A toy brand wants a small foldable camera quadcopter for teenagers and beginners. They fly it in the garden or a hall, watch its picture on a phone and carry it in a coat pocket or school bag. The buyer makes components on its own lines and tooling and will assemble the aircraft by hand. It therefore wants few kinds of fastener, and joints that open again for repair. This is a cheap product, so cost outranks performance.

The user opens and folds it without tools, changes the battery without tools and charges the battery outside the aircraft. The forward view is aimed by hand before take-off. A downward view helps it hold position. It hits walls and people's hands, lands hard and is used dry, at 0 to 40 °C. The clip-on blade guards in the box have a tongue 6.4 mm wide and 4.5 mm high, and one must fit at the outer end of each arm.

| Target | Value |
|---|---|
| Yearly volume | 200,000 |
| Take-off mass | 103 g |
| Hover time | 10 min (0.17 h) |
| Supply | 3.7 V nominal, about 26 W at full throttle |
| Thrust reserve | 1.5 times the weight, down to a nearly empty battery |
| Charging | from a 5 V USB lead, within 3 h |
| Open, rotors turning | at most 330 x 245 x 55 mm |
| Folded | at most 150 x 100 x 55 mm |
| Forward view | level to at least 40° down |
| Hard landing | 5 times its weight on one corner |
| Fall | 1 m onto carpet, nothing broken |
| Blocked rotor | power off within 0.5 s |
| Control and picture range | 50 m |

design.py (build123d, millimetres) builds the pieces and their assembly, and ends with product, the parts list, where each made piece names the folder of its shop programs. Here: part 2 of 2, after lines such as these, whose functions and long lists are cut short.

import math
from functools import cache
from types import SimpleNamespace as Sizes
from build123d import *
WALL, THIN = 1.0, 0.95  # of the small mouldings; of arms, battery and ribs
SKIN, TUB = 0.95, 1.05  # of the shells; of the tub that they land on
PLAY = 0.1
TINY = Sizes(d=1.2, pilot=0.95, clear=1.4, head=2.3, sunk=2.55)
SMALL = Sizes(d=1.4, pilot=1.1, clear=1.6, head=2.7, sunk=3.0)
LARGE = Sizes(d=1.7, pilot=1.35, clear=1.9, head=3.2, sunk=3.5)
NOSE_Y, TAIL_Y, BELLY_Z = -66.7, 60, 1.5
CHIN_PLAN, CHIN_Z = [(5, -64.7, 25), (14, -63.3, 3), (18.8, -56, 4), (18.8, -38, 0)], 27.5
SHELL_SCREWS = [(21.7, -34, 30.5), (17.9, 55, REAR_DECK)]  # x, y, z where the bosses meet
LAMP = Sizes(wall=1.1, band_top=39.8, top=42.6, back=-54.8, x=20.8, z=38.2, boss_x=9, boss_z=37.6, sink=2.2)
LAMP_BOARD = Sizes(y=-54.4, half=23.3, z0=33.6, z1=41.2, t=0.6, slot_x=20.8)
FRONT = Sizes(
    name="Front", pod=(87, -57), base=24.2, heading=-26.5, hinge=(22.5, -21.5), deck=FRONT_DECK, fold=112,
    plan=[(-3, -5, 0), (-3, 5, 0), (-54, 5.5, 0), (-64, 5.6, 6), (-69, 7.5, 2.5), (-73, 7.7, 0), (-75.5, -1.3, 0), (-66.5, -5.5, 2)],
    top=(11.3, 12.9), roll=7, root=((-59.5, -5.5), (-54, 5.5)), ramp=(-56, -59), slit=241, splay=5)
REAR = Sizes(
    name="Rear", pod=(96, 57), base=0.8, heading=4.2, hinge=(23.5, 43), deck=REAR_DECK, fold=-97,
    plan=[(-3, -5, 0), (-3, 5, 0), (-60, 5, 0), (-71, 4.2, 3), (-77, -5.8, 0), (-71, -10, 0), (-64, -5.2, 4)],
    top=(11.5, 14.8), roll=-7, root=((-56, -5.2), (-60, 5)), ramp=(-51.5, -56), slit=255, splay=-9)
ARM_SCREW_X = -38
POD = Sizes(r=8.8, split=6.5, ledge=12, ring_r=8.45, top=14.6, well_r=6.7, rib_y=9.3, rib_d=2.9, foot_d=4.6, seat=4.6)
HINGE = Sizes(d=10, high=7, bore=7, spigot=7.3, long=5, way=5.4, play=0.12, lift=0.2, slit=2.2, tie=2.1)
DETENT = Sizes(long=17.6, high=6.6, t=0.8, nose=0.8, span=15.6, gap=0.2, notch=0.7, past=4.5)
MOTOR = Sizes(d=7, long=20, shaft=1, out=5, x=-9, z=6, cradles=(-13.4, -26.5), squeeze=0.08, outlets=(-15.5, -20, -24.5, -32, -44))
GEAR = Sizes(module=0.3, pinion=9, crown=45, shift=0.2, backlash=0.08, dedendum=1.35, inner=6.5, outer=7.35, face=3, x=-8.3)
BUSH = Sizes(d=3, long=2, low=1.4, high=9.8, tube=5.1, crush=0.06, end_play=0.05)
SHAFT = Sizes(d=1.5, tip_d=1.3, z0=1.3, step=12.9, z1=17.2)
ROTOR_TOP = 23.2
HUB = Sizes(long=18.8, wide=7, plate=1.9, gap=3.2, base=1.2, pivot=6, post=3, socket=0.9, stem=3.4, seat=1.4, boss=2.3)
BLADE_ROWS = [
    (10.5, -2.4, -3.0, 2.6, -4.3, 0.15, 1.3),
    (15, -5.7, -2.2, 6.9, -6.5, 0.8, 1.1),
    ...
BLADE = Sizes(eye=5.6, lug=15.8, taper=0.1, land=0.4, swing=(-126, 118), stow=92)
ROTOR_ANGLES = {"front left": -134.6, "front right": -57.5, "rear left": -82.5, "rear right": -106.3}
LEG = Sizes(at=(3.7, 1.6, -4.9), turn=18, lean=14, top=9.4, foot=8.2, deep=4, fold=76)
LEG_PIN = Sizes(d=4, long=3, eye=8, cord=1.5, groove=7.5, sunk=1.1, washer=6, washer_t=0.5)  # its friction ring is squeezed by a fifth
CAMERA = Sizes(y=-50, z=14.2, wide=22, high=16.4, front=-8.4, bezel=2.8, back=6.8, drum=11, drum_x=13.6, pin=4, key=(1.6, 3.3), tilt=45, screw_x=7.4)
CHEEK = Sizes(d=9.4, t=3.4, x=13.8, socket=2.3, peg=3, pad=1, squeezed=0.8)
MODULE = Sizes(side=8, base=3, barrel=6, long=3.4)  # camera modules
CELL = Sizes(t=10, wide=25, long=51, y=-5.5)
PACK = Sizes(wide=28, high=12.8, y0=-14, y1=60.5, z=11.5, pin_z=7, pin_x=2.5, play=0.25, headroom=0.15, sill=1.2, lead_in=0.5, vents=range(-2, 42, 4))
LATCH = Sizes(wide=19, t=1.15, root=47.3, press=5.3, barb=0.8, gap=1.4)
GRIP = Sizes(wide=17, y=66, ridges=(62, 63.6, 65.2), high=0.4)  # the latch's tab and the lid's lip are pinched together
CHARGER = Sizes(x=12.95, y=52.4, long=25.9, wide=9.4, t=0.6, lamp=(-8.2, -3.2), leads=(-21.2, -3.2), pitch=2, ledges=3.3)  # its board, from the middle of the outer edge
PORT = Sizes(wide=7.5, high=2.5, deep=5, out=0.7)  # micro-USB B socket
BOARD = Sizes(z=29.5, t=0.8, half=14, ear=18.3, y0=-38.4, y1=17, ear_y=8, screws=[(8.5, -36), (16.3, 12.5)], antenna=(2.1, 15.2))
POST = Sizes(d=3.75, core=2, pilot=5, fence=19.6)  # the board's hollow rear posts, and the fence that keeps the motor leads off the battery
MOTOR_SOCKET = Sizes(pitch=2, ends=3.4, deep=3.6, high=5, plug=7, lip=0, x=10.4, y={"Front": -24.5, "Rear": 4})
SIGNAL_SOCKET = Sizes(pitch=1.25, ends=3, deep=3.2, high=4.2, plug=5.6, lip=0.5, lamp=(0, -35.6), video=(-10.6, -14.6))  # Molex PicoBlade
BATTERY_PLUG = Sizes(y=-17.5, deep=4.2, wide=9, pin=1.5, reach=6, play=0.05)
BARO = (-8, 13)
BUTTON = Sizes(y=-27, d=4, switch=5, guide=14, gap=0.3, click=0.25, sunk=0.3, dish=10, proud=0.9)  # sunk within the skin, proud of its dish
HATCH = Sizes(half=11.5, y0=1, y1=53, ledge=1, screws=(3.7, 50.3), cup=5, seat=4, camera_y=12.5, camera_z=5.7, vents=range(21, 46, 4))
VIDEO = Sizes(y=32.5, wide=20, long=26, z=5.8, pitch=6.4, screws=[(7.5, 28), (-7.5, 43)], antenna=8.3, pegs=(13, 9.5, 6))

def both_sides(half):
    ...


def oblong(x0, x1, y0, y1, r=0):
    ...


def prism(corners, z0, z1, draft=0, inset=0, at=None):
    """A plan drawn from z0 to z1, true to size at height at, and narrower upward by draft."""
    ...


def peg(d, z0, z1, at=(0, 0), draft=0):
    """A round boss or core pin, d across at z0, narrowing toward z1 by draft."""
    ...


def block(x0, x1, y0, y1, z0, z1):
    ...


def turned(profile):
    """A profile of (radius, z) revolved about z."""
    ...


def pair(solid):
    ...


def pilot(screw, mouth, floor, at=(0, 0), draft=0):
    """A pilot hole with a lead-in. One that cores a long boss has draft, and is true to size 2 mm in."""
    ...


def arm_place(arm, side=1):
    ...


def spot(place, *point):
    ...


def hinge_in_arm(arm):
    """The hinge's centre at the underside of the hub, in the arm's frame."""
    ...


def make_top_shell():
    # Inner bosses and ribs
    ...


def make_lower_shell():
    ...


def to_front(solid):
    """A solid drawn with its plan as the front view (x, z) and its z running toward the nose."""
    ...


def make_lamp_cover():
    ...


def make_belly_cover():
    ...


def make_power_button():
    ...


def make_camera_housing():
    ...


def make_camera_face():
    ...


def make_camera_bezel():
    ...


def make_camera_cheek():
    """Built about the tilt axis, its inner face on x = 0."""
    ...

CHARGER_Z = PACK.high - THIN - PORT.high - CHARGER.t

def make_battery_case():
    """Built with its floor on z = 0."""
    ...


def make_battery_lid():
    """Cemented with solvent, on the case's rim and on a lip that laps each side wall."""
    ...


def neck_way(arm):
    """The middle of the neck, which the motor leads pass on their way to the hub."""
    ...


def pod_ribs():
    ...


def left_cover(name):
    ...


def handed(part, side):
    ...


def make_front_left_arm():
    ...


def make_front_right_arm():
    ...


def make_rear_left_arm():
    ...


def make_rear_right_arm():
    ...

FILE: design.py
def make_front_left_cover():
    return handed(left_cover("Front"), 1)


def make_front_right_cover():
    return handed(left_cover("Front"), -1)


def make_rear_left_cover():
    return handed(left_cover("Rear"), 1)


def make_rear_right_cover():
    return handed(left_cover("Rear"), -1)


def leg_shape():
    """The left leg seen from the nose, about its pivot. The square corner of its top is the stop."""
    r, drop, lean = LEG.top / 2, FRONT.base + LEG.at[2], math.radians(LEG.lean)
    half, foot_x, top = LEG.foot / 2 / math.cos(lean), -drop * math.tan(lean), -LEG.at[2]
    side = r / math.cos(lean)
    return [(foot_x - half, -drop, 1.2), (foot_x + half, -drop, 1.2), (side + top * math.tan(lean), top, 1.1), (-side + top * math.tan(lean), top, r + 0.1)]


@cache
def left_leg():
    """Built about its pivot, its back on y = 0."""
    r, end = LEG_PIN.d / 2, -LEG_PIN.long
    with BuildPart() as leg:
        add(to_front(prism(leg_shape(), 0, LEG.deep, 1)))
        fillet(leg.faces().sort_by(Axis.Y)[0].edges(), 0.9)
        # Two pockets in the back, the friction ring's groove, and a trunnion whose end seats the washer
        add([to_front(Rot(0, 0, -LEG.lean) * copy) for copy in pair(prism(oblong(0.5, 3.15, -18, -4.8, 0.5), 0, LEG.deep - WALL, 1))], mode=Mode.SUBTRACT)
        add(to_front(peg(LEG_PIN.groove, 0, LEG_PIN.sunk)), mode=Mode.SUBTRACT)
        add(to_front(turned([(0, 2), (0, end), (r - 0.3, end), (r, end + 0.3), (r, 2)])))
        add(to_front(pilot(LARGE, end, 2.8)), mode=Mode.SUBTRACT)
    return leg.part


def make_left_leg():
    return handed(left_leg(), 1)


def make_right_leg():
    return handed(left_leg(), -1)


def make_pod_cap():
    low, top, r = POD.ledge + 0.2, POD.top - 0.3, POD.well_r - 0.05
    with BuildPart() as cap:
        add(turned([(r - 1.2, low), (r - 0.3, low), (r, low + 0.3), (r, top - 0.8), (r - 0.6, top - 0.8), (r - 0.7, top + 0.15, 0.3), (5.2, top + 0.15), (5, top),
            (3.9, top), (3.7, top + 0.3), (2.2, top + 0.3), (2.2, top - 0.7), (r - 1.6, top - 1), (r - 1.2, top - 1.6)]))
    return cap.part


def make_detent():
    """A leaf that lies on two posts and presses its nose into the hub's notches. Built flat, nose up."""
    with BuildPart() as leaf:
        with BuildSketch():
            RectangleRounded(DETENT.long, DETENT.high, 0.4)
        extrude(amount=DETENT.t)
        with BuildSketch(Plane.XY.offset(DETENT.t)):
            Rectangle(2.1, DETENT.high)
        with BuildSketch(Plane.XY.offset(DETENT.t + DETENT.nose)):
            Rectangle(0.2, DETENT.high - 2)  # its ends lead in
        loft(ruled=True)
    return leaf.part


# ---------------------------------------------------------------- drive
PINION_BASE = GEAR.module * GEAR.pinion / 2 * math.cos(math.radians(20))
PITCH_PLANE = GEAR.module * (GEAR.pinion / 2 + GEAR.shift)  # of the crown wheel, over the motor's axis
CROWN_ROOT = MOTOR.z + PITCH_PLANE + GEAR.dedendum * GEAR.module


def pinion_half_angle(radius):
    """Half the angle that a pinion tooth takes at this radius (involute, 20 degrees)."""
    involute = lambda a: math.tan(a) - a
    pressure = math.radians(20)
    return (math.pi / 2 + 2 * GEAR.shift * math.tan(pressure)) / GEAR.pinion + involute(pressure) - involute(math.acos(min(PINION_BASE / radius, 1)))


def make_pinion():
    root, tip = PITCH_PLANE - 1.25 * GEAR.module, PITCH_PLANE + GEAR.module
    at = lambda r, a: (r * math.cos(a), r * math.sin(a))
    flank = [(r, pinion_half_angle(r)) for r in (PINION_BASE, (PINION_BASE + tip) / 2, tip)]
    with BuildPart() as pinion:
        with BuildSketch():
            with BuildLine():
                for k in range(GEAR.pinion):
                    mid, step, foot = 2 * math.pi * k / GEAR.pinion, 2 * math.pi / GEAR.pinion, flank[0][1] * 0.9
                    up, down = [at(r, mid - a) for r, a in flank], [at(r, mid + a) for r, a in reversed(flank)]
                    Line(at(root, mid - foot), up[0])
                    ThreePointArc(*up)
                    Line(up[-1], down[0])
                    ThreePointArc(*down)
                    Polyline(down[-1], at(root, mid + foot), at(root, mid + step - foot))
            make_face()
        extrude(amount=GEAR.face)
        add(pilot(Sizes(pilot=MOTOR.shaft - 0.01), 0, GEAR.face + 1), mode=Mode.SUBTRACT)  # pressed over the shaft's knurl
    return pinion.part


def crown_tooth():
    """A face-gear tooth on +x: at each radius the rack tooth that meshes with the pinion there."""
    ends = []
    for r in (GEAR.inner, GEAR.outer):
        rolling = r * GEAR.pinion / GEAR.crown
        lean = math.tan(math.acos(PINION_BASE / rolling))
        half = math.pi * r / GEAR.crown - rolling * pinion_half_angle(rolling) - GEAR.backlash / 2
        heights = (PITCH_PLANE - 0.85 * GEAR.module, CROWN_ROOT - MOTOR.z + 0.05)
        side = [(half + (h - rolling) * lean, MOTOR.z + h) for h in heights]
        ends.append(Wire.make_polygon([(r, y, z) for y, z in side] + [(r, -y, z) for y, z in reversed(side)]))
    return Solid.make_loft(ends, ruled=True)


def make_crown_wheel():
    """Its hub takes the lift on the upper bush, and lands on the lower one while the teeth still have half of their root clearance."""
    low, top, web, bore = BUSH.low + BUSH.long + BUSH.end_play, BUSH.high - BUSH.end_play, CROWN_ROOT + 0.9, SHAFT.d / 2 - 0.01
    with BuildPart() as wheel:
        add(turned([(bore, low), (1.55, low), (1.6, CROWN_ROOT), (GEAR.outer + 0.05, CROWN_ROOT), (GEAR.outer + 0.05, web), (1.6, web), (1.4, top),
            (bore + 0.2, top), (bore, top - 0.2)]))
        with PolarLocations(0, GEAR.crown):
            add(crown_tooth())
        with PolarLocations(4, 5):
            add(peg(2.6, 0, 12), mode=Mode.SUBTRACT)
    return wheel.part


def shaft_profile():
    r, tip = SHAFT.d / 2, SHAFT.tip_d / 2
    return [(0, SHAFT.z0), (r - 0.2, SHAFT.z0), (r, SHAFT.z0 + 0.3), (r, SHAFT.step - 0.2), (tip, SHAFT.step), (tip, SHAFT.z1 - 0.3), (tip - 0.15, SHAFT.z1),
        (0, SHAFT.z1)]


def make_rotor_shaft():
    """Knurled under the crown wheel and under the rotor hub; both are pressed on for good."""
    with BuildPart() as shaft:
        add(turned(shaft_profile()))
    return shaft.part


# ---------------------------------------------------------------- rotor head, built down from its top face
def blade_pivots():
    return [(HUB.pivot, 0), (-HUB.pivot, 0)]


def make_rotor_hub():
    """The lower plate, with a post for each blade, a stem on the shaft and a boss for the one screw."""
    face, under, end, tip = -HUB.plate - HUB.gap, -HUB.plate - HUB.gap - HUB.base, SHAFT.step - ROTOR_TOP, SHAFT.z1 - ROTOR_TOP
    r, post_top, tight = HUB.post / 2, HUB.socket - HUB.plate, SHAFT.tip_d / 2 - 0.011
    with BuildPart() as hub:
        with BuildSketch(Plane.XY.offset(under)):
            SlotOverall(HUB.long - 1, HUB.wide - 1)
        extrude(amount=HUB.base)
        add([peg(HUB.stem, face, -HUB.boss, draft=0.5), peg(HUB.stem + 0.4, under, end, draft=0.5)])
        with Locations(*blade_pivots()):
            add(turned([(0, face), (r + 0.035, face), (r, post_top - 0.3), (r - 0.3, post_top), (0, post_top)]))
            add(peg(HUB.post - 1.8, under, post_top - WALL, draft=0.5), mode=Mode.SUBTRACT)
        add([turned([(0, tip), (tight, tip), (tight, end + 0.3), (tight + 0.3, end), (0, end)]), pilot(SMALL, -HUB.boss, tip)], mode=Mode.SUBTRACT)
    return hub.part


def make_clamp_plate():
    """The top plate. It caps both posts; with its screw out it lifts off, and so do the blades."""
    r = HUB.post / 2 + 0.05
    with BuildPart() as plate:
        with BuildSketch():
            SlotOverall(HUB.long, HUB.wide)
        extrude(amount=-HUB.plate)
        fillet(plate.faces().sort_by(Axis.Z)[-1].edges(), 0.4)
        add(peg(SMALL.sunk + 1.8, -HUB.plate, -HUB.boss))
        add([peg(SMALL.sunk, 0, -HUB.seat), peg(SMALL.clear, 0, -HUB.boss)], mode=Mode.SUBTRACT)
        with Locations(*((*at, -HUB.plate) for at in blade_pivots())):
            add(turned([(0, 0), (r + 0.2, 0), (r, 0.2), (r, HUB.socket), (0, HUB.socket)]), mode=Mode.SUBTRACT)
    return plate.part


def camber_line(row):
    """The middle line of a section, from the centre of its round nose to its trailing edge."""
    radius, lead_y, lead_z, trail_y, trail_z, camber, thick = row
    x = radius - HUB.pivot
    return Edge.make_three_point_arc((x, lead_y + thick / 2, lead_z), (x, (lead_y + trail_y) / 2, (lead_z + trail_z) / 2 + camber), (x, trail_y, trail_z))


def blade_section(row):
    """A cambered plate with a round leading edge, which tapers to a narrow land at the trailing edge."""
    line, half, land = camber_line(row), Vector(0, 0, row[-1] / 2), Vector(0, 0, BLADE.land / 2)
    spots = [line @ share for share in (0, 0.4, 1 - BLADE.taper)]
    upper, lower = [point + half for point in spots], [point - half for point in reversed(spots)]
    tail = [upper[-1], line @ 1 + land, line @ 1 - land, lower[0]]
    return Wire([Edge.make_three_point_arc(*upper), *(Edge.make_line(a, b) for a, b in zip(tail, tail[1:])), Edge.make_three_point_arc(*lower),
        Edge.make_three_point_arc(lower[-1], spots[0] - (0, half.Z, 0), upper[0])])


@cache
def clockwise_blade():
    """Built about its pivot; its leading edge is on -y."""
    long, top, low = BLADE.lug - HUB.pivot + BLADE.eye / 2, -HUB.plate - PLAY, PLAY - HUB.plate - HUB.gap
    with BuildPart() as blade:
        with BuildSketch(Plane.XY.offset(low)):
            with Locations((long / 2 - BLADE.eye / 2, 0)):
                SlotOverall(long, BLADE.eye)
        extrude(amount=top - low)
        chamfer(blade.faces().sort_by(Axis.Z)[-1].edges(), 0.4)
        add(Solid.make_loft([blade_section(row) for row in BLADE_ROWS], ruled=True))
        add(peg(HUB.post + 0.25, 0, -8), mode=Mode.SUBTRACT)
    return blade.part


def make_blade_cw():
    return handed(clockwise_blade(), 1)


def make_blade_ccw():
    return handed(clockwise_blade(), -1)


# ---------------------------------------------------------------- boards
def flight_board_plan():
    return both_sides([(BOARD.half, BOARD.y0, 1), (BOARD.half, BOARD.ear_y, 1), (BOARD.ear, BOARD.ear_y, 1), (BOARD.ear, BOARD.y1, 1)])


def flight_board_holes():
    return [(side * x, y) for x, y in BOARD.screws for side in (1, -1)]


def make_flight_board():
    with BuildPart() as board:
        add(prism(flight_board_plan(), 0, BOARD.t))
        with Locations(*flight_board_holes()):
            Hole(SMALL.clear / 2)
    return board.part


def lamp_board_plan():
    """Seen from the nose, with heights as y."""
    return oblong(-LAMP_BOARD.half, LAMP_BOARD.half, LAMP_BOARD.z0, LAMP_BOARD.z1, 1)


def make_lamp_board():
    with BuildPart() as board:
        add(prism(lamp_board_plan(), 0, LAMP_BOARD.t))
        with Locations((LAMP.boss_x, LAMP.boss_z), (-LAMP.boss_x, LAMP.boss_z)):
            Hole(SMALL.clear / 2)
    return board.part


def charge_board_plan():
    return oblong(-CHARGER.long, 0, -CHARGER.wide / 2, CHARGER.wide / 2, 0.5)


def make_charge_board():
    with BuildPart() as board:
        add(prism(charge_board_plan(), 0, CHARGER.t))
    return board.part


# ---------------------------------------------------------------- bought parts
@cache
def make_screw(d, head, long):
    r, high = d / 2, 0.83 * d
    with BuildPart() as screw:
        add(turned([(0, -long), (0.11 * d, -long), (r, 0.8 * d - long), (r, 0), (head / 2, 0), (head / 2, 0.58 * high), (0.35 * head, high), (0, high)]))
        with Locations((0, 0, high)), PolarLocations(0, 2, angular_range=180):
            Box(0.55 * head, 0.25 * d, high, mode=Mode.SUBTRACT)
    return screw.part


def make_washer():
    with BuildPart() as washer:
        add(peg(LEG_PIN.washer, 0, LEG_PIN.washer_t))
        Hole(0.9)
    return washer.part


def make_friction_ring():
    with BuildPart() as ring:
        Torus((LEG_PIN.d + LEG_PIN.cord) / 2, LEG_PIN.cord / 2)
    return ring.part


def make_friction_pad():
    with BuildPart() as pad:
        add(peg(CAMERA.pin - 0.4, 0, CHEEK.pad))
    return pad.part


def make_motor_can():
    with BuildPart() as can:
        add(peg(MOTOR.d, -MOTOR.long, 0))
        fillet(can.edges().group_by(Axis.Z)[-1], 0.4)
        add(peg(2.5, 0, 0.5))
        add([peg(MOTOR.d - 1, -MOTOR.long, 0.4 - MOTOR.long), peg(MOTOR.shaft + 0.06, 2 - MOTOR.long, 1)], mode=Mode.SUBTRACT)
    return can.part


def make_motor_shaft():
    with BuildPart() as shaft:
        add(peg(MOTOR.shaft, 3 - MOTOR.long, MOTOR.out))
        chamfer(shaft.edges().group_by(Axis.Z)[-1], 0.1)
    return shaft.part


def make_bush():
    with BuildPart() as bush:
        add(peg(BUSH.d, 0, BUSH.long))
        Hole(SHAFT.d / 2 + 0.015)
        chamfer(bush.edges().filter_by(GeomType.CIRCLE), 0.1)
    return bush.part


def make_cell():
    with BuildPart() as cell:
        add(block(-CELL.wide / 2, CELL.wide / 2, 4, CELL.long, 0, CELL.t))
        fillet(cell.edges().filter_by(Axis.Y), 2)
        add(block(1 - CELL.wide / 2, CELL.wide / 2 - 1, 0, 4, PACK.pin_z - THIN - 2, PACK.pin_z - THIN + 2))  # protection board under tape
    return cell.part


def make_charge_socket():
    with BuildPart() as socket:
        add(block(PORT.out - PORT.deep, PORT.out, -PORT.wide / 2, PORT.wide / 2, 0, PORT.high))
        add(block(PORT.out - 3.5, PORT.out, 0.3 - PORT.wide / 2, PORT.wide / 2 - 0.3, 0.3, PORT.high - 0.3), mode=Mode.SUBTRACT)
        add(block(PORT.out - 3.5, PORT.out - 0.8, -2.5, 2.5, 1.3, 1.9))
    return socket.part


def battery_pins(profile):
    """Both pins or their holes; the profile's z points to the tail."""
    return [Pos(x) * Rot(-90, 0, 0) * turned(profile) for x in (PACK.pin_x, -PACK.pin_x)]


def make_battery_socket():
    """Built from the middle of its mouth."""
    with BuildPart() as socket:
        add(block(-4.5, 4.5, 0, 5, -2.5, 2.5))
        r = BATTERY_PLUG.pin / 2
        add(battery_pins([(0, 0), (r + 0.4, 0), (r, 0.4), (r, 4.5), (0, 4.5)]), mode=Mode.SUBTRACT)
    return socket.part


def make_battery_plug():
    """Hangs from the board's underside; its pins point to the tail."""
    low, half = PACK.z + PACK.pin_z - BOARD.z, BATTERY_PLUG.deep / 2
    with BuildPart() as plug:
        add(block(-BATTERY_PLUG.wide / 2, BATTERY_PLUG.wide / 2, -half, half, low - 2.5, 0))
        r, tip = BATTERY_PLUG.pin / 2, BATTERY_PLUG.reach
        add([Pos(0, half, low) * pin for pin in battery_pins([(0, 0), (r, 0), (r, tip - 0.6), (r - 0.4, tip), (0, tip)])])
    return plug.part


def socket_room(kind, ways, gap=0):
    half = (kind.ends + (ways - 1) * kind.pitch) / 2 - 0.5 - gap
    return block(-half, half, 0.5 + gap - kind.deep / 2, kind.deep / 2 - 0.5 - gap, 1.5, kind.high) + block(-0.5 + gap, 0.5 - gap, 0, kind.deep / 2,
        2.5, kind.high)


def make_socket(kind, ways):
    half = (kind.ends + (ways - 1) * kind.pitch) / 2
    with BuildPart() as socket:
        add(block(-half, half, -kind.deep / 2, kind.deep / 2, 0, kind.high))
        add(socket_room(kind, ways), mode=Mode.SUBTRACT)
    return socket.part


def make_plug(kind, ways):
    half, deep = (kind.ends + (ways - 1) * kind.pitch) / 2 - 0.5 + kind.lip, kind.deep / 2 - 0.5 + 0.4 * kind.lip
    with BuildPart() as plug:
        add(socket_room(kind, ways, -0.02))
        add(block(-half, half, -deep, deep, kind.high, kind.plug))
    return plug.part


def make_switch_body():
    with BuildPart() as body:
        add(block(-3, 3, -3, 3, 0, 3.5))
        add([block(-4.5, 4.5, y - 0.35, y + 0.35, 0, 0.3) for y in (-2.25, 2.25)])
        add(peg(3.7, 2.2, 4), mode=Mode.SUBTRACT)
    return body.part


def make_switch_button():
    with BuildPart() as button:
        add(peg(3.5, 2.7, BUTTON.switch))
        chamfer(button.edges().group_by(Axis.Z)[-1], 0.15)
    return button.part


def make_lamp():
    with BuildPart() as lamp:
        add(peg(3, 0, 5.15))
        fillet(lamp.edges().group_by(Axis.Z)[-1], 1.45)
        add(peg(3.8, 0, 1))
    return lamp.part


def make_camera_module():
    side, front = MODULE.side / 2, MODULE.base + MODULE.long
    with BuildPart() as module:
        add(block(-side, side, -side, side, 0, MODULE.base))
        add(turned([(0, 0), (MODULE.barrel / 2, 0), (MODULE.barrel / 2, front), (2.2, front), (1.3, front - 0.6), (0.7, front - 0.3), (0, front - 0.2)]))
    return module.part


def module_socket():
    """The video module's supply socket lies on its side, mouth forward."""
    return Pos(-VIDEO.pitch, SIGNAL_SOCKET.high - VIDEO.long / 2, 0.8 + SIGNAL_SOCKET.deep / 2) * Rot(90, 0, 0)


def make_video_module():
    socket, front = make_socket(SIGNAL_SOCKET, 4), -VIDEO.long / 2
    with BuildPart() as module:
        add(prism(oblong(-VIDEO.wide / 2, VIDEO.wide / 2, -VIDEO.long / 2, VIDEO.long / 2, 1), 0, 0.8))
        add([block(-6, 3, -5, 4, 0.8, 1.8), block(-4, 6, 5.5, 11.5, 0.8, 2.6)])
        add(module_socket() * socket)
        for x in (0, VIDEO.pitch):  # flat-cable sockets of the belly camera and the nose camera
            add(block(x - 2.6, x + 2.6, front, front + 3, 0.8, 2) - block(x - 2.2, x + 2.2, front, front + 2, 1.2, 1.6))
        with Locations(*[(x, y - VIDEO.y) for x, y in VIDEO.screws]):
            Hole(SMALL.clear / 2)
    return module.part


def make_foam():
    with BuildPart() as foam:
        add(block(-3, 3, -3, 3, 0, 3.5))
        add(block(-1.5, 1.5, -1.5, 1.5, 0, 1.1), mode=Mode.SUBTRACT)
    return foam.part


# ---------------------------------------------------------------- where things stand
CORNERS = {"front left": (FRONT, 1), "front right": (FRONT, -1), "rear left": (REAR, 1), "rear right": (REAR, -1)}
CLOCKWISE = ("front right", "rear left")  # so that each rotor's reaction presses its arm onto the open stop
UPWARD = Rot(180, 0, 0)  # a screw that is driven from below
AT_MOTOR = Pos(MOTOR.x, 0, MOTOR.z) * Rot(0, 90, 0)
AT_PINION = Pos(GEAR.x, 0, MOTOR.z) * Rot(0, 90, 0) * Rot(0, 0, 180)
AT_CAMERA = Pos(0, CAMERA.y, CAMERA.z)
AT_LAMP_BOARD = Pos(0, LAMP_BOARD.y + LAMP_BOARD.t, 0) * Rot(90, 0, 0)
AT_CHARGER = Pos(CHARGER.x, CHARGER.y, PACK.z + CHARGER_Z)
AT_SWITCH = Pos(0, BUTTON.y, BOARD.z) * UPWARD
AT_LAMP_SOCKET = Pos(*SIGNAL_SOCKET.lamp, BOARD.z + BOARD.t)
AT_VIDEO_SOCKET = Pos(*SIGNAL_SOCKET.video, BOARD.z + BOARD.t) * Rot(0, 0, 90)
AT_VIDEO = Pos(0, VIDEO.y, VIDEO.z)
PODS = {corner: arm_place(*CORNERS[corner]) for corner in CORNERS}
ROTORS = {corner: Pos(spot(pod, 0, 0, ROTOR_TOP)) * Rot(0, 0, ROTOR_ANGLES[corner]) for corner, pod in PODS.items()}


def blade_places(corner):
    return [ROTORS[corner] * Rot(0, 0, turn) * Pos(HUB.pivot, 0, 0) for turn in (0, 180)]


def leg_place(side):
    x, y, z = LEG.at
    return arm_place(FRONT, side) * Pos(x, side * y, z) * Rot(0, 0, side * LEG.turn)


def leg_pin_end(side):
    return leg_place(side) * Pos(0, side * LEG_PIN.long, 0) * Rot(-90 * side, 0, 0)


def detent_place(arm, side):
    back = arm.hinge[0] - HINGE.d / 2 - DETENT.gap - DETENT.t
    return Plane((side * back, arm.hinge[1], arm.deck + HINGE.lift + DETENT.high / 2), x_dir=(0, 1, 0), z_dir=(side, 0, 0)).location


def motor_socket_place(arm, side):
    return Pos(side * MOTOR_SOCKET.x, MOTOR_SOCKET.y[arm.name], BOARD.z + BOARD.t) * Rot(0, 0, 90)


def heading(place, *way):
    return spot(place, *way) - spot(place, 0, 0, 0)


def motor_lead(corner, pole):
    """From the motor along the arm, through the hub (up at the front, down at the rear), and over to its plug.
    pole is 1 for plus (red or white), which ends on the socket's pin 1, toward the tail, and -1 for minus (blue or black)."""
    arm, side = CORNERS[corner]
    lane = pole if arm is FRONT else -pole  # a rear motor lies half a turn round in its cradles, so that its leads reach their pins uncrossed
    place, hub, body, hinge = PODS[corner], hinge_in_arm(arm), f"{corner} arm", Vector(*arm.hinge, arm.deck + HINGE.lift)
    way_in, out, apart = (hub - neck_way(arm)).normalized(), Vector(1, 0).rotate(Axis.Z, arm.slit), 0.45 * lane
    aside, beside = (Vector(way.Y, -way.X) * apart for way in (way_in, out))
    up, down, fore = Vector(0, 0, 1), Vector(0, 0, -1), Vector(0, -1, 0)
    mirrored = lambda v: (v.X, side * v.Y, v.Z)
    in_arm = [
        ((MOTOR.x - MOTOR.long + 0.4, 1.4 * lane, MOTOR.z), (-1, 0, 0)),
        ((ARM_SCREW_X, 2.6 * lane, MOTOR.z), (-1, 0, 0)),
        (neck_way(arm) + aside + (1.5, 0, 3.5), way_in + (-1, 0, 0)),
        (hub - way_in * 3.1 + aside + (0, 0, 3.9), way_in)]
    plug = Vector(MOTOR_SOCKET.x, MOTOR_SOCKET.y[arm.name] + pole * MOTOR_SOCKET.pitch / 2, BOARD.z + BOARD.t + MOTOR_SOCKET.plug)
    if arm is FRONT:
        in_arm.append((hub + aside * 1.5 + up * HINGE.high, up))
        in_frame = [(hinge + beside * 1.5 + up * (HINGE.high + HINGE.long - 0.4), up), (hinge + beside + out * 3.3 + up * 14.9, out),
            ((17.3, -27.2 + apart, plug.Z + 3.8), (-1, 0, 0)), (plug + (3.4, -1.2, 3.6), (-1, 0.4, 0))]
    else:
        in_arm.append((hub + aside + up * 0.8, down))
        (post_x, _), floor = BOARD.screws[-1], BELLY_Z + TUB + 0.6
        x, y = post_x + 0.3 - apart, POST.fence - 1.4
        in_frame = [(Vector(*arm.hinge, floor) + beside + out * 3.3, out), ((18.4, 37.6 + apart, floor), (-1, 0, 0)), ((14.8 - apart, 34, floor), fore),
            ((x, y + 3.4, floor), fore), ((x, y, floor + 3.4), up), ((x, y, plug.Z - 1), up), ((x - 1.8, y - 4.4, plug.Z + 3.2 + apart), (-0.6, -1, 0)),
            (plug + (0.9 - apart / 2, 3.6, 3.7 + 1.4 * apart), (-0.3, -1, 0))]
    in_frame.append((plug, down))
    through = [[body, list(spot(place, *mirrored(Vector(p)))), list(heading(place, *mirrored(Vector(w))))] for p, w in in_arm]
    through += [["fuselage", *([side * v.X, v.Y, v.Z] for v in map(Vector, point))] for point in in_frame]
    colours = ("red", "blue") if corner in CLOCKWISE else ("white", "black")
    return {"d": 0.8, "finish": f"{colours[pole < 0]} plastic", "through": through}


def lead(d, colour, *points, body="fuselage"):
    return {"d": d, "finish": f"{colour} plastic", "through": [[p[2] if len(p) > 2 else body, list(p[0]), list(p[1])] for p in points]}


def copies(name, first, count):
    return [f"{name}-{k}" for k in range(first, first + count)]


if __name__ == "__main__":
    slim, short, stout = make_screw(TINY.d, TINY.head, 4), make_screw(SMALL.d, SMALL.head, 4), make_screw(LARGE.d, LARGE.head, 5.5)
    can, motor_shaft, pinion, crown, shaft, bush = make_motor_can(), make_motor_shaft(), make_pinion(), make_crown_wheel(), make_rotor_shaft(), make_bush()
    cap, detent, hub, clamp = make_pod_cap(), make_detent(), make_rotor_hub(), make_clamp_plate()
    cheek, module, lamp = make_camera_cheek(), make_camera_module(), make_lamp()
    blade_cw, blade_ccw, motor_socket, motor_plug = make_blade_cw(), make_blade_ccw(), make_socket(MOTOR_SOCKET, 2), make_plug(MOTOR_SOCKET, 2)
    pods, rotors, sides = list(PODS.values()), list(ROTORS.values()), (1, -1)
    mouth = CAMERA.front + CAMERA.bezel

    assembly = Compound(children=[
        Pos() * make_lower_shell(),  # Lower shell-1
        Pos() * make_top_shell(),  # Top shell-1
        Pos() * make_belly_cover(),  # Belly cover-1
        Pos() * make_lamp_cover(),  # Lamp cover-1
        *[Pos(side * x, y, z - 1.6) * UPWARD * stout for x, y, z in SHELL_SCREWS for side in sides],  # Shell screw
        *[Pos(0, y, HATCH.seat - WALL) * UPWARD * short for y in HATCH.screws],  # Belly screw
        *[detent_place(arm, side) * detent for arm, side in CORNERS.values()],  # Detent
        PODS["front left"] * make_front_left_arm(),  # Front left arm-1
        PODS["front right"] * make_front_right_arm(),  # Front right arm-1
        PODS["rear left"] * make_rear_left_arm(),  # Rear left arm-1
        PODS["rear right"] * make_rear_right_arm(),  # Rear right arm-1
        PODS["front left"] * make_front_left_cover(),  # Front left cover-1
        PODS["front right"] * make_front_right_cover(),  # Front right cover-1
        PODS["rear left"] * make_rear_left_cover(),  # Rear left cover-1
        PODS["rear right"] * make_rear_right_cover(),  # Rear right cover-1
        *[pod * Pos(*at, POD.seat) * UPWARD * slim for pod in pods for at in pod_ribs()],  # Pod screw
        *[pod * Pos(ARM_SCREW_X, 0, 1.3) * UPWARD * short for pod in pods],  # Arm screw
        *[pod * cap for pod in pods],  # Pod cap
        *[pod * AT_MOTOR * can for pod in pods],  # Motor can
        *[pod * AT_MOTOR * motor_shaft for pod in pods],  # Motor shaft
        *[pod * AT_PINION * pinion for pod in pods],  # Pinion
        *[pod * crown for pod in pods],  # Crown wheel
        *[pod * shaft for pod in pods],  # Rotor shaft
        *[pod * Pos(0, 0, z) * bush for pod in pods for z in (BUSH.high, BUSH.low)],  # Bush
        *[rotor * hub for rotor in rotors],  # Rotor hub
        *[rotor * clamp for rotor in rotors],  # Clamp plate
        *[rotor * Pos(0, 0, -HUB.seat) * short for rotor in rotors],  # Blade screw
        *[place * blade_cw for corner in CLOCKWISE for place in blade_places(corner)],  # Blade CW
        *[place * blade_ccw for corner in CORNERS if corner not in CLOCKWISE for place in blade_places(corner)],  # Blade CCW
        leg_place(1) * make_left_leg(),  # Left leg-1
        leg_place(-1) * make_right_leg(),  # Right leg-1
        *[leg_pin_end(side) * Pos(0, 0, (PLAY - LEG_PIN.sunk) / 2 - LEG_PIN.long) * make_friction_ring() for side in sides],  # Leg ring
        *[leg_pin_end(side) * make_washer() for side in sides],  # Leg washer
        *[leg_pin_end(side) * Pos(0, 0, LEG_PIN.washer_t) * stout for side in sides],  # Leg screw
        AT_CAMERA * make_camera_housing(),  # Camera housing-1
        AT_CAMERA * make_camera_face(),  # Camera face-1
        AT_CAMERA * make_camera_bezel(),  # Camera bezel-1
        AT_CAMERA * Pos(0, -0.4, 0) * Rot(90, 0, 0) * module,  # Nose camera-1
        *[AT_CAMERA * Pos(side * CAMERA.screw_x, mouth + 4.6, 0) * Rot(-90, 0, 0) * short for side in sides],  # Camera screw
        *[AT_CAMERA * Rot(0, 0, turn) * Pos(CHEEK.x, 0, 0) * cheek for turn in (0, 180)],  # Camera cheek
        *[AT_CAMERA * Rot(0, 0, turn) * Pos(CHEEK.x + CHEEK.socket, 0, 0) * Rot(0, -90, 0) * make_friction_pad() for turn in (0, 180)],  # Friction pad
        *[Pos(side * (CHEEK.x + CHEEK.t / 2), CAMERA.y, CHIN_Z + SKIN) * short for side in sides],  # Cheek screw
        Pos(0, 0, BOARD.z) * make_flight_board(),  # Flight board-1
        *[Pos(*at, BOARD.z + BOARD.t) * short for at in flight_board_holes()],  # Board screw
        *[motor_socket_place(*at) * motor_socket for at in CORNERS.values()],  # Motor socket
        *[motor_socket_place(*at) * motor_plug for at in CORNERS.values()],  # Motor plug
        AT_LAMP_SOCKET * make_socket(SIGNAL_SOCKET, 2),  # Lamp socket-1
        AT_LAMP_SOCKET * make_plug(SIGNAL_SOCKET, 2),  # Lamp plug-1
        AT_VIDEO_SOCKET * make_socket(SIGNAL_SOCKET, 4),  # Video socket-1
        *[place * make_plug(SIGNAL_SOCKET, 4) for place in (AT_VIDEO_SOCKET, AT_VIDEO * module_socket())],  # Video plug
        Pos(0, BATTERY_PLUG.y, BOARD.z) * make_battery_plug(),  # Battery plug-1
        Pos(*BARO, BOARD.z + BOARD.t) * make_foam(),  # Barometer foam-1
        AT_SWITCH * make_switch_body(),  # Switch body-1
        AT_SWITCH * make_switch_button(),  # Switch button-1
        Pos(0, BUTTON.y, 0) * make_power_button(),  # Power button-1
        AT_LAMP_BOARD * make_lamp_board(),  # Lamp board-1
        *[AT_LAMP_BOARD * Pos(side * LAMP.x, LAMP.z, LAMP_BOARD.t) * lamp for side in sides],  # Lamp
        *[AT_LAMP_BOARD * Pos(side * LAMP.boss_x, LAMP.boss_z, 0) * UPWARD * short for side in sides],  # Lamp screw
        AT_VIDEO * make_video_module(),  # Video module-1
        *[Pos(*at, VIDEO.z + 0.8) * short for at in VIDEO.screws],  # Video screw
        Pos(0, HATCH.camera_y, HATCH.camera_z + MODULE.base) * UPWARD * module,  # Belly camera-1
        Pos(0, 0, PACK.z) * make_battery_case(),  # Battery case-1
        Pos(0, 0, PACK.z) * make_battery_lid(),  # Battery lid-1
        Pos(0, CELL.y, PACK.z + THIN) * make_cell(),  # Cell-1
        Pos(0, PACK.y0 + WALL, PACK.z + PACK.pin_z) * make_battery_socket(),  # Battery socket-1
        AT_CHARGER * make_charge_board(),  # Charge board-1
        AT_CHARGER * Pos(0, 0, CHARGER.t) * make_charge_socket(),  # Charge socket-1
    ])

    GREY, BLACK, DARK = "#8d9088 paint", "#1b1b1c plastic", "#2c2d2e plastic"
    made = lambda name, material, finish, **more: {name: {"folder": name.lower().replace(" ", "_"), "material": material, "finish": finish, **more}}
    bought = lambda name, what, material, finish, grams: {name: {"bought": what, "material": material, "finish": finish, "grams": grams}}
    motor = "coreless motor 7 x 20, knurled shaft 1, 3.7 V, 62000 rpm, 0.6 ohm"  # bought in pairs, one for each sense of rotation, under one name
    switch = "tactile switch 6 x 6 x 5, surface mount, 1.6 N"
    pieces = {}

    for entry in [
        *(made(name, "ABS", GREY) for name in ("Lower shell", "Top shell", "Belly cover")),
        *(made(f"{corner.capitalize()} {part}", "ABS", GREY) for corner in CORNERS for part in ("arm", "cover")),
        *(made(name, "ABS", BLACK) for name in ("Rotor hub", "Clamp plate", "Camera face", "Camera cheek", "Power button")),
        *(made(name, "ABS", DARK) for name in ("Pod cap", "Left leg", "Right leg", "Camera housing")),
        made("Battery case", "ABS", "#8d9088 plastic"), made("Battery lid", "ABS", "#8d9088 plastic"),
        made("Lamp cover", "PC", "#f4f4f2 plastic"), made("Camera bezel", "ABS", "#e4e6e6 plastic"),
        made("Blade CW", "PP", DARK), made("Blade CCW", "PP", DARK),
        made("Pinion", "PA6", "white plastic"), made("Crown wheel", "acetal (POM)", "white plastic"),
        made("Detent", "acetal (POM)", "black plastic", flexible=True),
        made("Rotor shaft", "stainless steel 304", "steel"),
        made("Flight board", "FR4", "green"), made("Charge board", "FR4", "green"), made("Lamp board", "FR4", "white"),
        bought("Motor can", motor, "steel, nickel plated", "nickel", 3.31), bought("Motor shaft", motor, "stainless steel", "steel", 0.18),
        bought("Bush", "sintered bronze bush 1.5 x 3 x 2", "sintered bronze", "bronze", 0.07),
        bought("Cell", "lithium polymer pouch cell 102550, 3.7 V, 1200 mAh, 15 C, with protection board and thermistor", "foil pouch, lithium polymer",
            "silver foil", 21.5),
        bought("Charge socket", "micro-USB B socket Molex 105017-0001, for a board, 5 V 1.8 A", "stainless steel", "steel", 0.2),
        bought("Battery socket", "battery socket, 2 pole, 5 mm pitch, 20 A", "PA6", "black plastic", 0.5),
        bought("Battery plug", "battery plug, 2 pole, 5 mm pitch, 20 A, right angle, for a board", "PA6", "black plastic", 0.7),
        bought("Motor socket", "keyed socket for a board, 2 pole, 2 mm pitch, solid pins, 5 A", "PA6", "white plastic", 0.1),
        bought("Motor plug", "keyed plug, 2 pole, 2 mm pitch, 5 A", "PA6", "white plastic", 0.08),
        bought("Lamp socket", "PicoBlade socket 53047-0210, 2 pole, 1 A", "PA6", "white plastic", 0.05),
        bought("Lamp plug", "PicoBlade plug 51021-0200, 2 pole, 1 A", "PA6", "white plastic", 0.03),
        bought("Video socket", "PicoBlade socket 53047-0410, 4 pole, 1 A", "PA6", "white plastic", 0.08),
        bought("Video plug", "PicoBlade plug 51021-0400, 4 pole, 1 A", "PA6", "white plastic", 0.05),
        bought("Switch body", switch, "PA6", "black plastic", 0.25), bought("Switch button", switch, "acetal (POM)", "grey plastic", 0.03),
        bought("Lamp", "white LED 3 mm, 3 V, 20 mA", "epoxy", "#fffbe6 plastic", 0.1),
        bought("Nose camera", "camera module 8 x 8 with lens and flat cable", "plastic and glass", "#252a3a plastic", 0.5),
        bought("Belly camera", "720p camera module 8 x 8 with lens and flat cable, for optical flow", "plastic and glass", "#252a3a plastic", 0.5),
        bought("Video module", "2.4 GHz Wi-Fi video module for two cameras, 3.7 V 1 W", "FR4", "#1d3f8a plastic", 2),
        bought("Friction pad", "self-adhesive silicone rubber pad 3.6 x 1", "silicone rubber", "black rubber", 0.01),
        bought("Barometer foam", "self-adhesive open-cell foam pad 6 x 6 x 3.5", "foam", "black foam", 0.01),
        *({f"{use} screw": {"bought": "TAPPING 1.4x4"}} for use in ("Belly", "Arm", "Camera", "Cheek", "Board", "Lamp", "Video")),
        {"Blade screw": {"bought": "TAPPING 1.4x4", "finish": "blackened steel"}},
        *({f"{use} screw": {"bought": "TAPPING 1.7x5.5"}} for use in ("Shell", "Leg")),
        {"Pod screw": {"bought": "TAPPING 1.2x4"}}, {"Leg ring": {"bought": "ORING 4x1.5"}},
        bought("Leg washer", "plain washer 1.8 x 6 x 0.5", "mild steel S235", "zinc steel", 0.1),
    ]:
        pieces.update(entry)

    UP, DOWN, AFT, FORE = [0, 0, 1], [0, 0, -1], [0, 1, 0], [0, -1, 0]
    put = lambda names, way=None, travel=15: {"put": names.split(", ") if isinstance(names, str) else names,
        **({"from": list(way), "travel": travel} if way else {})}
    RATIO = GEAR.crown / GEAR.pinion
    bodies = {
        "fuselage": ["Lower shell-1"],
        "camera": ["Camera housing-1", "Camera face-1", "Camera bezel-1", "Nose camera-1", *copies("Camera screw", 1, 2)],
        "battery": ["Battery case-1", "Battery lid-1", "Cell-1", "Battery socket-1", "Charge board-1", "Charge socket-1"],
        "power button": ["Power button-1"], "switch button": ["Switch button-1"]}
    joins = [
        ["Camera bezel-1", "Camera housing-1", "glue"], ["Nose camera-1", "Camera housing-1", "glue"], ["Belly camera-1", "Belly cover-1", "glue"],
        ["Battery lid-1", "Battery case-1", "glue"], ["Charge socket-1", "Charge board-1", "solder"],
        ["Cell-1", "Battery case-1", "glue"], ["Barometer foam-1", "Flight board-1", "glue"],
        *([f"Friction pad-{k}", f"Camera cheek-{k}", "glue"] for k in (1, 2)),
        *([name, "Flight board-1", "solder"] for name in [*copies("Motor socket", 1, 4), "Lamp socket-1", "Video socket-1", "Battery plug-1", "Switch body-1"]),
        *([name, "Lamp board-1", "solder"] for name in copies("Lamp", 1, 2)),
        # Plugs hold by their contacts and a small detent, and pull out by hand
        *([f"{use} plug-{k}", f"{use} socket-{k}", "press"] for use, count in (("Motor", 4), ("Lamp", 1), ("Video", 1)) for k in range(1, count + 1)),
        ["Video plug-2", "Video module-1", "press"]]
    joints = [
        {"name": "camera tilt", "type": "hinge", "on": "fuselage", "moves": "camera", "at": [0, CAMERA.y, CAMERA.z], "axis": [1, 0, 0],
            "range": [0, CAMERA.tilt], "holds_by": ["Camera housing-1", "Friction pad-1"]},
        {"name": "battery", "type": "slide", "on": "fuselage", "moves": "battery", "at": [0, TAIL_Y, PACK.z + PACK.pin_z], "axis": AFT,
            "range": [0, TAIL_Y - PACK.y0 + 2], "comes_out": True, "after": {"battery latch": LATCH.press}, "holds_by": ["Battery case-1", "Lower shell-1"]},
        {"name": "power button", "type": "slide", "on": "fuselage", "moves": "power button", "at": [0, BUTTON.y, BUTTON.guide], "axis": UP,
            "range": [0, BUTTON.gap + BUTTON.click]},
        {"name": "switch", "type": "slide", "on": "fuselage", "moves": "switch button", "at": [0, BUTTON.y, BOARD.z - BUTTON.switch], "axis": UP,
            "range": [0, BUTTON.click]}]
    stops = [{"joint": "camera tilt", "at": at, "between": ["Camera housing-1", "Camera cheek-1"]} for at in (0, CAMERA.tilt)]
    couples, drives, bends, arm_steps, rotor_steps = [], [], [], [], []
    for k, (corner, (arm, side)) in enumerate(CORNERS.items(), 1):
        name, pod, outward = corner.capitalize(), PODS[corner], list(heading(PODS[corner], 1, 0, 0))
        shell, cover, screws = f"{name} arm-1", f"{name} cover-1", [*copies("Pod screw", 2 * k - 1, 2), f"Arm screw-{k}"]
        upper, lower = copies("Bush", 2 * k - 1, 2)
        blades = copies("Blade CW" if corner in CLOCKWISE else "Blade CCW", 1 if arm is FRONT else 3, 2)
        bodies[f"{corner} arm"] = [shell, cover, f"Pod cap-{k}", f"Motor can-{k}", upper, lower, *screws]
        bodies[f"{corner} motor"] = [f"Motor shaft-{k}", f"Pinion-{k}"]
        bodies[f"{corner} rotor"] = [f"Rotor shaft-{k}", f"Crown wheel-{k}", f"Rotor hub-{k}", f"Clamp plate-{k}", f"Blade screw-{k}"]
        joins += [[upper, shell, "press"], [lower, cover, "press"], [f"Pod cap-{k}", shell, "glue"], [f"Pinion-{k}", f"Motor shaft-{k}", "press"],
                  [f"Crown wheel-{k}", f"Rotor shaft-{k}", "press"], [f"Rotor hub-{k}", f"Rotor shaft-{k}", "press"]]
        # Before an arm folds, its rotor is turned across it and both blades are laid back along it, splayed to keep their wider sides off the body
        across_arm = (side * arm.heading + 90 - ROTOR_ANGLES[corner] + 90) % 180 - 90 + side * arm.splay
        inward = math.copysign(1, heading(ROTORS[corner] * Rot(0, 0, across_arm), 0, -1, 0).dot(Vector(outward)))
        stowed = {f"{corner} rotor": across_arm, f"{corner} blade 1": inward * BLADE.stow, f"{corner} blade 2": -inward * BLADE.stow}
        joints += [
            {"name": f"{corner} fold", "type": "hinge", "on": "fuselage", "moves": f"{corner} arm",
                "at": [side * arm.hinge[0], arm.hinge[1], arm.deck + HINGE.high / 2], "axis": [0, 0, math.copysign(1, side * arm.fold)],
             "range": [0, abs(arm.fold)], "after": stowed, "holds_by": [f"Detent-{k}", shell]},
            {"name": f"{corner} rotor", "type": "hinge", "on": f"{corner} arm", "moves": f"{corner} rotor", "at": list(spot(pod, 0, 0, BUSH.high)), "axis": UP},
            {"name": f"{corner} motor", "type": "hinge", "on": f"{corner} arm", "moves": f"{corner} motor", "at": list(spot(pod, MOTOR.x, 0, MOTOR.z)),
                "axis": outward}]
        for number, (blade, place) in enumerate(zip(blades, blade_places(corner)), 1):
            bodies[f"{corner} blade {number}"] = [blade]
            joints.append({"name": f"{corner} blade {number}", "type": "hinge", "on": f"{corner} rotor", "moves": f"{corner} blade {number}",
                "at": list(spot(place, 0, 0, -HUB.plate - HUB.gap / 2)), "axis": UP,
                "range": sorted(end * (1 if corner in CLOCKWISE else -1) for end in BLADE.swing)})
        stops += [{"joint": f"{corner} fold", "at": 0, "between": [shell, "Top shell-1"]},
            {"joint": f"{corner} fold", "at": abs(arm.fold), "between": [shell, "Top shell-1"] if arm is FRONT else [cover, "Lower shell-1"]}]
        couples.append({"follows": f"{corner} motor", "drive": f"{corner} rotor", "ratio": RATIO, "between": [f"Pinion-{k}", f"Crown wheel-{k}"]})
        # A motor gives 0.7 mN m for good, and 2.2 at the board's limit of 3.9 A; the gears pass nine tenths
        # A rotor lifts 29 g in hover, at 6600 rpm and 1.05 A, and at full throttle 47 g, at 8400 rpm and 1.7 A (38 g on a cell at 3.2 V)
        drives.append({"joint": f"{corner} rotor", "by": [f"Motor can-{k}", f"Motor shaft-{k}"], "rated": 0.0007 * RATIO * 0.9, "peak": 0.0022 * RATIO * 0.9,
            "speed": 42000 * 6 / RATIO, "brake": False})
        bends.append([f"Detent-{k}", shell])  # the leaf stands bent by 0.3 in its notch, and is drawn straight
        cover_steps = [put(cover), put(lower, UP, 8)]
        if arm is FRONT:
            leg, pivot = "Left leg-1" if side > 0 else "Right leg-1", heading(leg_place(side), 0, side, 0)
            bodies[f"{corner} leg"] = [leg, f"Leg ring-{k}", f"Leg washer-{k}", f"Leg screw-{k}"]
            joints.append({"name": f"{corner} leg", "type": "hinge", "on": f"{corner} arm", "moves": f"{corner} leg",
                "at": list(spot(leg_place(side), 0, 0, 0)), "axis": list(pivot * side), "range": [0, LEG.fold], "holds_by": [f"Leg ring-{k}", cover],
                "lifted": True})
            stops += [{"joint": f"{corner} leg", "at": at, "between": [leg, cover]} for at in (0, LEG.fold)]
            cover_steps += [{"group": f"{corner} leg", "steps": [put(leg), put(f"Leg ring-{k}", pivot, 6)]}, put(f"@{corner} leg", -pivot),
                *(put(f"Leg {part}-{k}", pivot, 8) for part in ("washer", "screw"))]
        arm_steps += [
            {"group": f"{corner} motor", "steps": [put([f"Motor can-{k}", f"Motor shaft-{k}"]), put(f"Pinion-{k}", outward, 6)]},
            {"group": f"{corner} shaft", "steps": [put(f"Rotor shaft-{k}"), put(f"Crown wheel-{k}", DOWN, 10)]},
            {"group": f"{corner} cover", "steps": cover_steps},
            {"group": f"{corner} arm", "steps": [put(shell), put(upper, DOWN), put(f"Pod cap-{k}", UP, 5), put(f"@{corner} shaft", DOWN, 25),
                put(f"Rotor hub-{k}", UP, 8),  # pressed while the shaft's lower end stands on an anvil, before the pinion is under the crown wheel
                put(f"@{corner} motor", DOWN), put(f"@{corner} cover", DOWN), put(screws, DOWN, 12)]},
            put(f"@{corner} arm", UP, 40)]
        rotor_steps += [put(blades, UP, 10), put(f"Clamp plate-{k}", UP, 8), put(f"Blade screw-{k}", UP, 8)]

    cheek_steps = [step for k, side in enumerate(sides, 1) for step in (
        {"group": f"cheek {k}", "steps": [put(f"Camera cheek-{k}"), put(f"Friction pad-{k}", [-side, 0, 0], 5)]}, put(f"@cheek {k}", [side, 0, 0], 6))]
    order = [
        put("Lower shell-1"), put("Power button-1", UP, 35),
        {"group": "camera", "steps": [put("Camera housing-1"), put("Nose camera-1", FORE), put("Camera face-1", FORE), put(copies("Camera screw", 1, 2), AFT),
            put("Camera bezel-1", FORE, 6), *cheek_steps]},
        put("@camera", DOWN, 30), put(copies("Cheek screw", 1, 2), UP),
        # The belly goes on while the shell is open and empty, so that the nose camera's flat cable is laid and plugged in from above
        {"group": "belly", "steps": [put("Belly cover-1"), put("Belly camera-1", UP, 10),
            {"group": "video", "steps": [put("Video module-1"), put("Video plug-2", FORE, 8)]}, put("@video", UP, 10), put(copies("Video screw", 1, 2), UP, 8)]},
        put("@belly", DOWN, 12), put(copies("Belly screw", 1, 2), DOWN, 8),
        # Motors come with leads and plug. The leads are laid into the hub's open slot; a front plug is passed straight up through the hub
        *arm_steps, put(copies("Detent", 1, 4), UP, 35),
        {"group": "flight board", "steps": [put("Flight board-1"), put([*copies("Motor socket", 1, 4), "Lamp socket-1", "Video socket-1", "Barometer foam-1"], UP, 8),
            put("Battery plug-1", DOWN, 8), put("Switch body-1, Switch button-1", DOWN, 8)]},
        put("@flight board", UP, 25), put(copies("Board screw", 1, 4), UP, 10), put([*copies("Motor plug", 1, 4), "Video plug-1"], UP, 10),
        {"group": "lamps", "steps": [put("Lamp board-1"), put(copies("Lamp", 1, 2), FORE, 6), put("Lamp cover-1", FORE),
            put(copies("Lamp screw", 1, 2), AFT, 8)]},
        put("@lamps", UP), put("Lamp plug-1", UP, 10), put("Top shell-1", UP, 45), put(copies("Shell screw", 1, 4), DOWN, 12), *rotor_steps,
        {"group": "battery", "steps": [put("Battery case-1"), put("Cell-1, Battery socket-1", UP),
            {"group": "charger", "steps": [put("Charge board-1"), put("Charge socket-1", UP, 4)]}, put("@charger", UP, 8), put("Battery lid-1", UP, 6)]},
        put("@battery", AFT, 80)]

    # One rail from the cell (18 A): 3.7 V, 4.6 A in hover, 7.2 A at full throttle and 16 A at the peak, through its protection board and the 20 A plug
    #   four motors, 1.05 A each in hover, 1.7 at full throttle and 3.9 at the peak: low-side transistors Q1 to Q4 (5 A) with freewheel diodes,
    #     5 A sockets J2 to J5, two leads through each hub: red or white on pin 1 (the cell's plus), blue or black on pin 2 (the transistor).
    #     The controller reads a 5 milliohm shunt under each transistor, shortens the pulses at 3.9 A, and stops all motors when one
    #     has drawn over 3.1 A times the throttle for 0.3 s (a blocked rotor)
    #   lamps, 25 mA: transistor Q5, socket J6, two leads to the lamp board
    #   video module, 0.3 A: transistor Q6, socket J7, four leads (supply and serial line); it feeds both cameras through their flat cables
    # 3.0 V, 60 mA from the regulator U5: controller, inertial sensor, barometer and radio, all on the flight board
    # The battery is charged outside the aircraft: 5 V from a USB lead to its switching charger, which loses 0.2 W, then 0.5 A through two leads
    #   to the cell's protection board. A third lead brings the cell's thermistor, and the charger stops below 0 and above 45 deg C
    # The power button wakes and stops the controller; pull-down resistors hold the motors off while it is stopped
    top, (lamp_x, lamp_y), (video_x, video_y) = BOARD.z + BOARD.t + SIGNAL_SOCKET.plug, SIGNAL_SOCKET.lamp, SIGNAL_SOCKET.video
    flat_y, flat_z, pin_z = VIDEO.y - VIDEO.long / 2 + 2, VIDEO.z + 1.4, PACK.z + PACK.pin_z
    holes, over_cell = spot(AT_CHARGER, *CHARGER.leads, CHARGER.t), PACK.z + THIN + CELL.t + 0.4
    supply, past_board = spot(AT_VIDEO * module_socket(), 0, 0, SIGNAL_SOCKET.plug), -BOARD.half - 1.8
    cables = [
        *(motor_lead(corner, pole) for corner in CORNERS for pole in (1, -1)),
        *(lead(0.7, colour, ((lamp_x + x, lamp_y, top), UP), ((x, lamp_y - 3, top + 3), FORE), ((2 * x, LAMP_BOARD.y + LAMP_BOARD.t, LAMP.boss_z), FORE))
            for colour, x in (("red", 0.62), ("black", -0.62))),
        # The video leads and the nose camera's flat cable each have a loop ahead of the battery, which lets the belly cover come down for service
        *(lead(0.7, colour, ((video_x, video_y + k, top), UP), (((video_x + past_board) / 2, video_y + k, top + 2.6), [-1, 0, 0]),
            ((past_board, video_y + k * 0.9, top - 0.4), DOWN), ((past_board + 1, video_y - 1.6 + k * 0.7, BOARD.z - 1), [0.2, -0.3, -1]),
            ((-12 - k * 0.45, -22 + k * 0.1, 22 - k * 0.45), [0.4, -1, -0.6]), ((-9.5 - k * 0.65, -30, 15), DOWN), ((-8.5 - k * 0.65, -23, 9), AFT),
            ((-8 - k * 0.65, PACK.y0, supply.Z), AFT), ((-7.4 - k * 0.65, 10, supply.Z), AFT), (supply - (k, 0, 0), AFT))
          for colour, k in (("red", 1.88), ("black", 0.62), ("yellow", -0.62), ("white", -1.88))),
        *(lead(1.3, colour, ((x, CELL.y, pin_z), FORE), ((x, PACK.y0 + 6, pin_z), FORE), body="battery")
            for colour, x in (("red", PACK.pin_x), ("black", -PACK.pin_x))),
        *(lead(0.6, colour, (holes + (k * CHARGER.pitch, 0, 0), UP), ((holes.X + k * CHARGER.pitch - 0.6, holes.Y - 2, over_cell), [-0.4, -1, 0]),
            ((k * 0.65 - 10.6, CELL.y + CELL.long - 9, over_cell), FORE), ((k * 0.65 - 10.6, CELL.y + 4.6, over_cell), FORE),
            ((k * 0.65 - 10.4, CELL.y + 2, pin_z + 2), DOWN), body="battery") for colour, k in (("red", -1), ("black", 0), ("white", 1))),
        # The nose camera's flat cable, with a loop for the tilt
        lead(0.3, "orange", ((0, CAMERA.y - 0.4, CAMERA.z + 3), AFT, "camera"), ((0, CAMERA.y + CAMERA.back, CAMERA.z + 5.8), AFT, "camera"),
            ((0, -38, 22.5), UP), ((0, -40.2, 26), UP), ((0.5, -38.5, 28.7), AFT), ((3.5, -33, 27.6), [0.5, 1, -0.6]), ((8.5, -23, 21), [0, 0.3, -1]),
            ((8.5, -27, 17), FORE), ((8.5, -31, 13), DOWN), ((8.5, -24, 8.6), AFT), ((8, PACK.y0, 8.2), AFT), ((VIDEO.pitch, 12, flat_z), AFT),
            ((VIDEO.pitch, flat_y, flat_z), AFT)),
        lead(0.3, "orange", ((0, HATCH.camera_y + MODULE.side / 2, flat_z + 0.6), AFT), ((0, flat_y - 2, flat_z), AFT), ((0, flat_y, flat_z), AFT)),
        # The antennas of the radio and of the video module, which end free
        lead(0.6, "white", ((*BOARD.antenna, BOARD.z + BOARD.t), UP), ((2, BOARD.y1 + 1.5, BOARD.z + 4), AFT), ((2, BOARD.y1 + 28, BOARD.z + 4), AFT)),
        lead(0.6, "grey", ((9.5, VIDEO.y + 2, VIDEO.z + 0.8), UP), ((9.5, VIDEO.y - 0.4, VIDEO.z + 3), FORE), ((9.5, flat_y - 1, VIDEO.z + 2.2), [0, -1, -0.3]),
            ((VIDEO.antenna, VIDEO.pegs[0], BELLY_Z + 2), FORE), ((VIDEO.antenna, VIDEO.pegs[-1] - 2, BELLY_Z + 2), FORE)),
    ]

    spin = lambda turns: {f"{corner} rotor": 360 * turns * (-1 if corner in CLOCKWISE else 1) for corner in CORNERS}
    folds = [joint for joint in joints if joint["name"].endswith("fold")]
    stow = {name: value + spin(4).get(name, 0) for joint in folds for name, value in joint["after"].items()}
    for front, rear in zip(folds[:2], folds[2:]):  # a front arm folds over the rear one, which goes first
        front["after"] = {**rear["after"], rear["name"]: rear["range"][1], **front["after"]}
    product = {
        "name": "Folding camera quadcopter",
        "yearly": 200000,
        "pieces": pieces, "bodies": bodies, "joins": joins, "joints": joints, "stops": stops, "couples": couples, "drives": drives, "bends": bends,
        "followers": [{"joint": "switch", "between": ["Switch button-1", "Power button-1"], "toward": -1}],
        "limbs": [{"name": "battery latch", "of": "Battery case-1", "box": [[-LATCH.wide / 2 - 0.3, LATCH.root, -1],
            [LATCH.wide / 2 + 0.3, GRIP.y + 0.5, PACK.high]], "at": [0, LATCH.root, PACK.z + THIN / 2], "axis": [1, 0, 0], "range": [0, LATCH.press]}],
        "tools": [{"on": "Nose camera-1", "at": [0, CAMERA.y + CAMERA.front, CAMERA.z], "payload_kg": 0}],
        "balances": True,
        "cables": cables, "order": order,
        "show": [
            {"light": True, "seconds": 0.4},
            {"move": {**spin(4), "camera tilt": CAMERA.tilt}, "seconds": 2.6, "steady": True},
            {"move": {**stow, "camera tilt": 0, "front left leg": LEG.fold, "front right leg": LEG.fold}, "seconds": 1},
            {"move": {joint["name"]: joint["range"][1] for joint in folds[2:]}, "seconds": 1},
            {"move": {joint["name"]: joint["range"][1] for joint in folds[:2]}, "seconds": 1}],
        "spec": {"grams": 103, "volts": 3.7, "watts": 26, "run_hours": 0.17},
    }
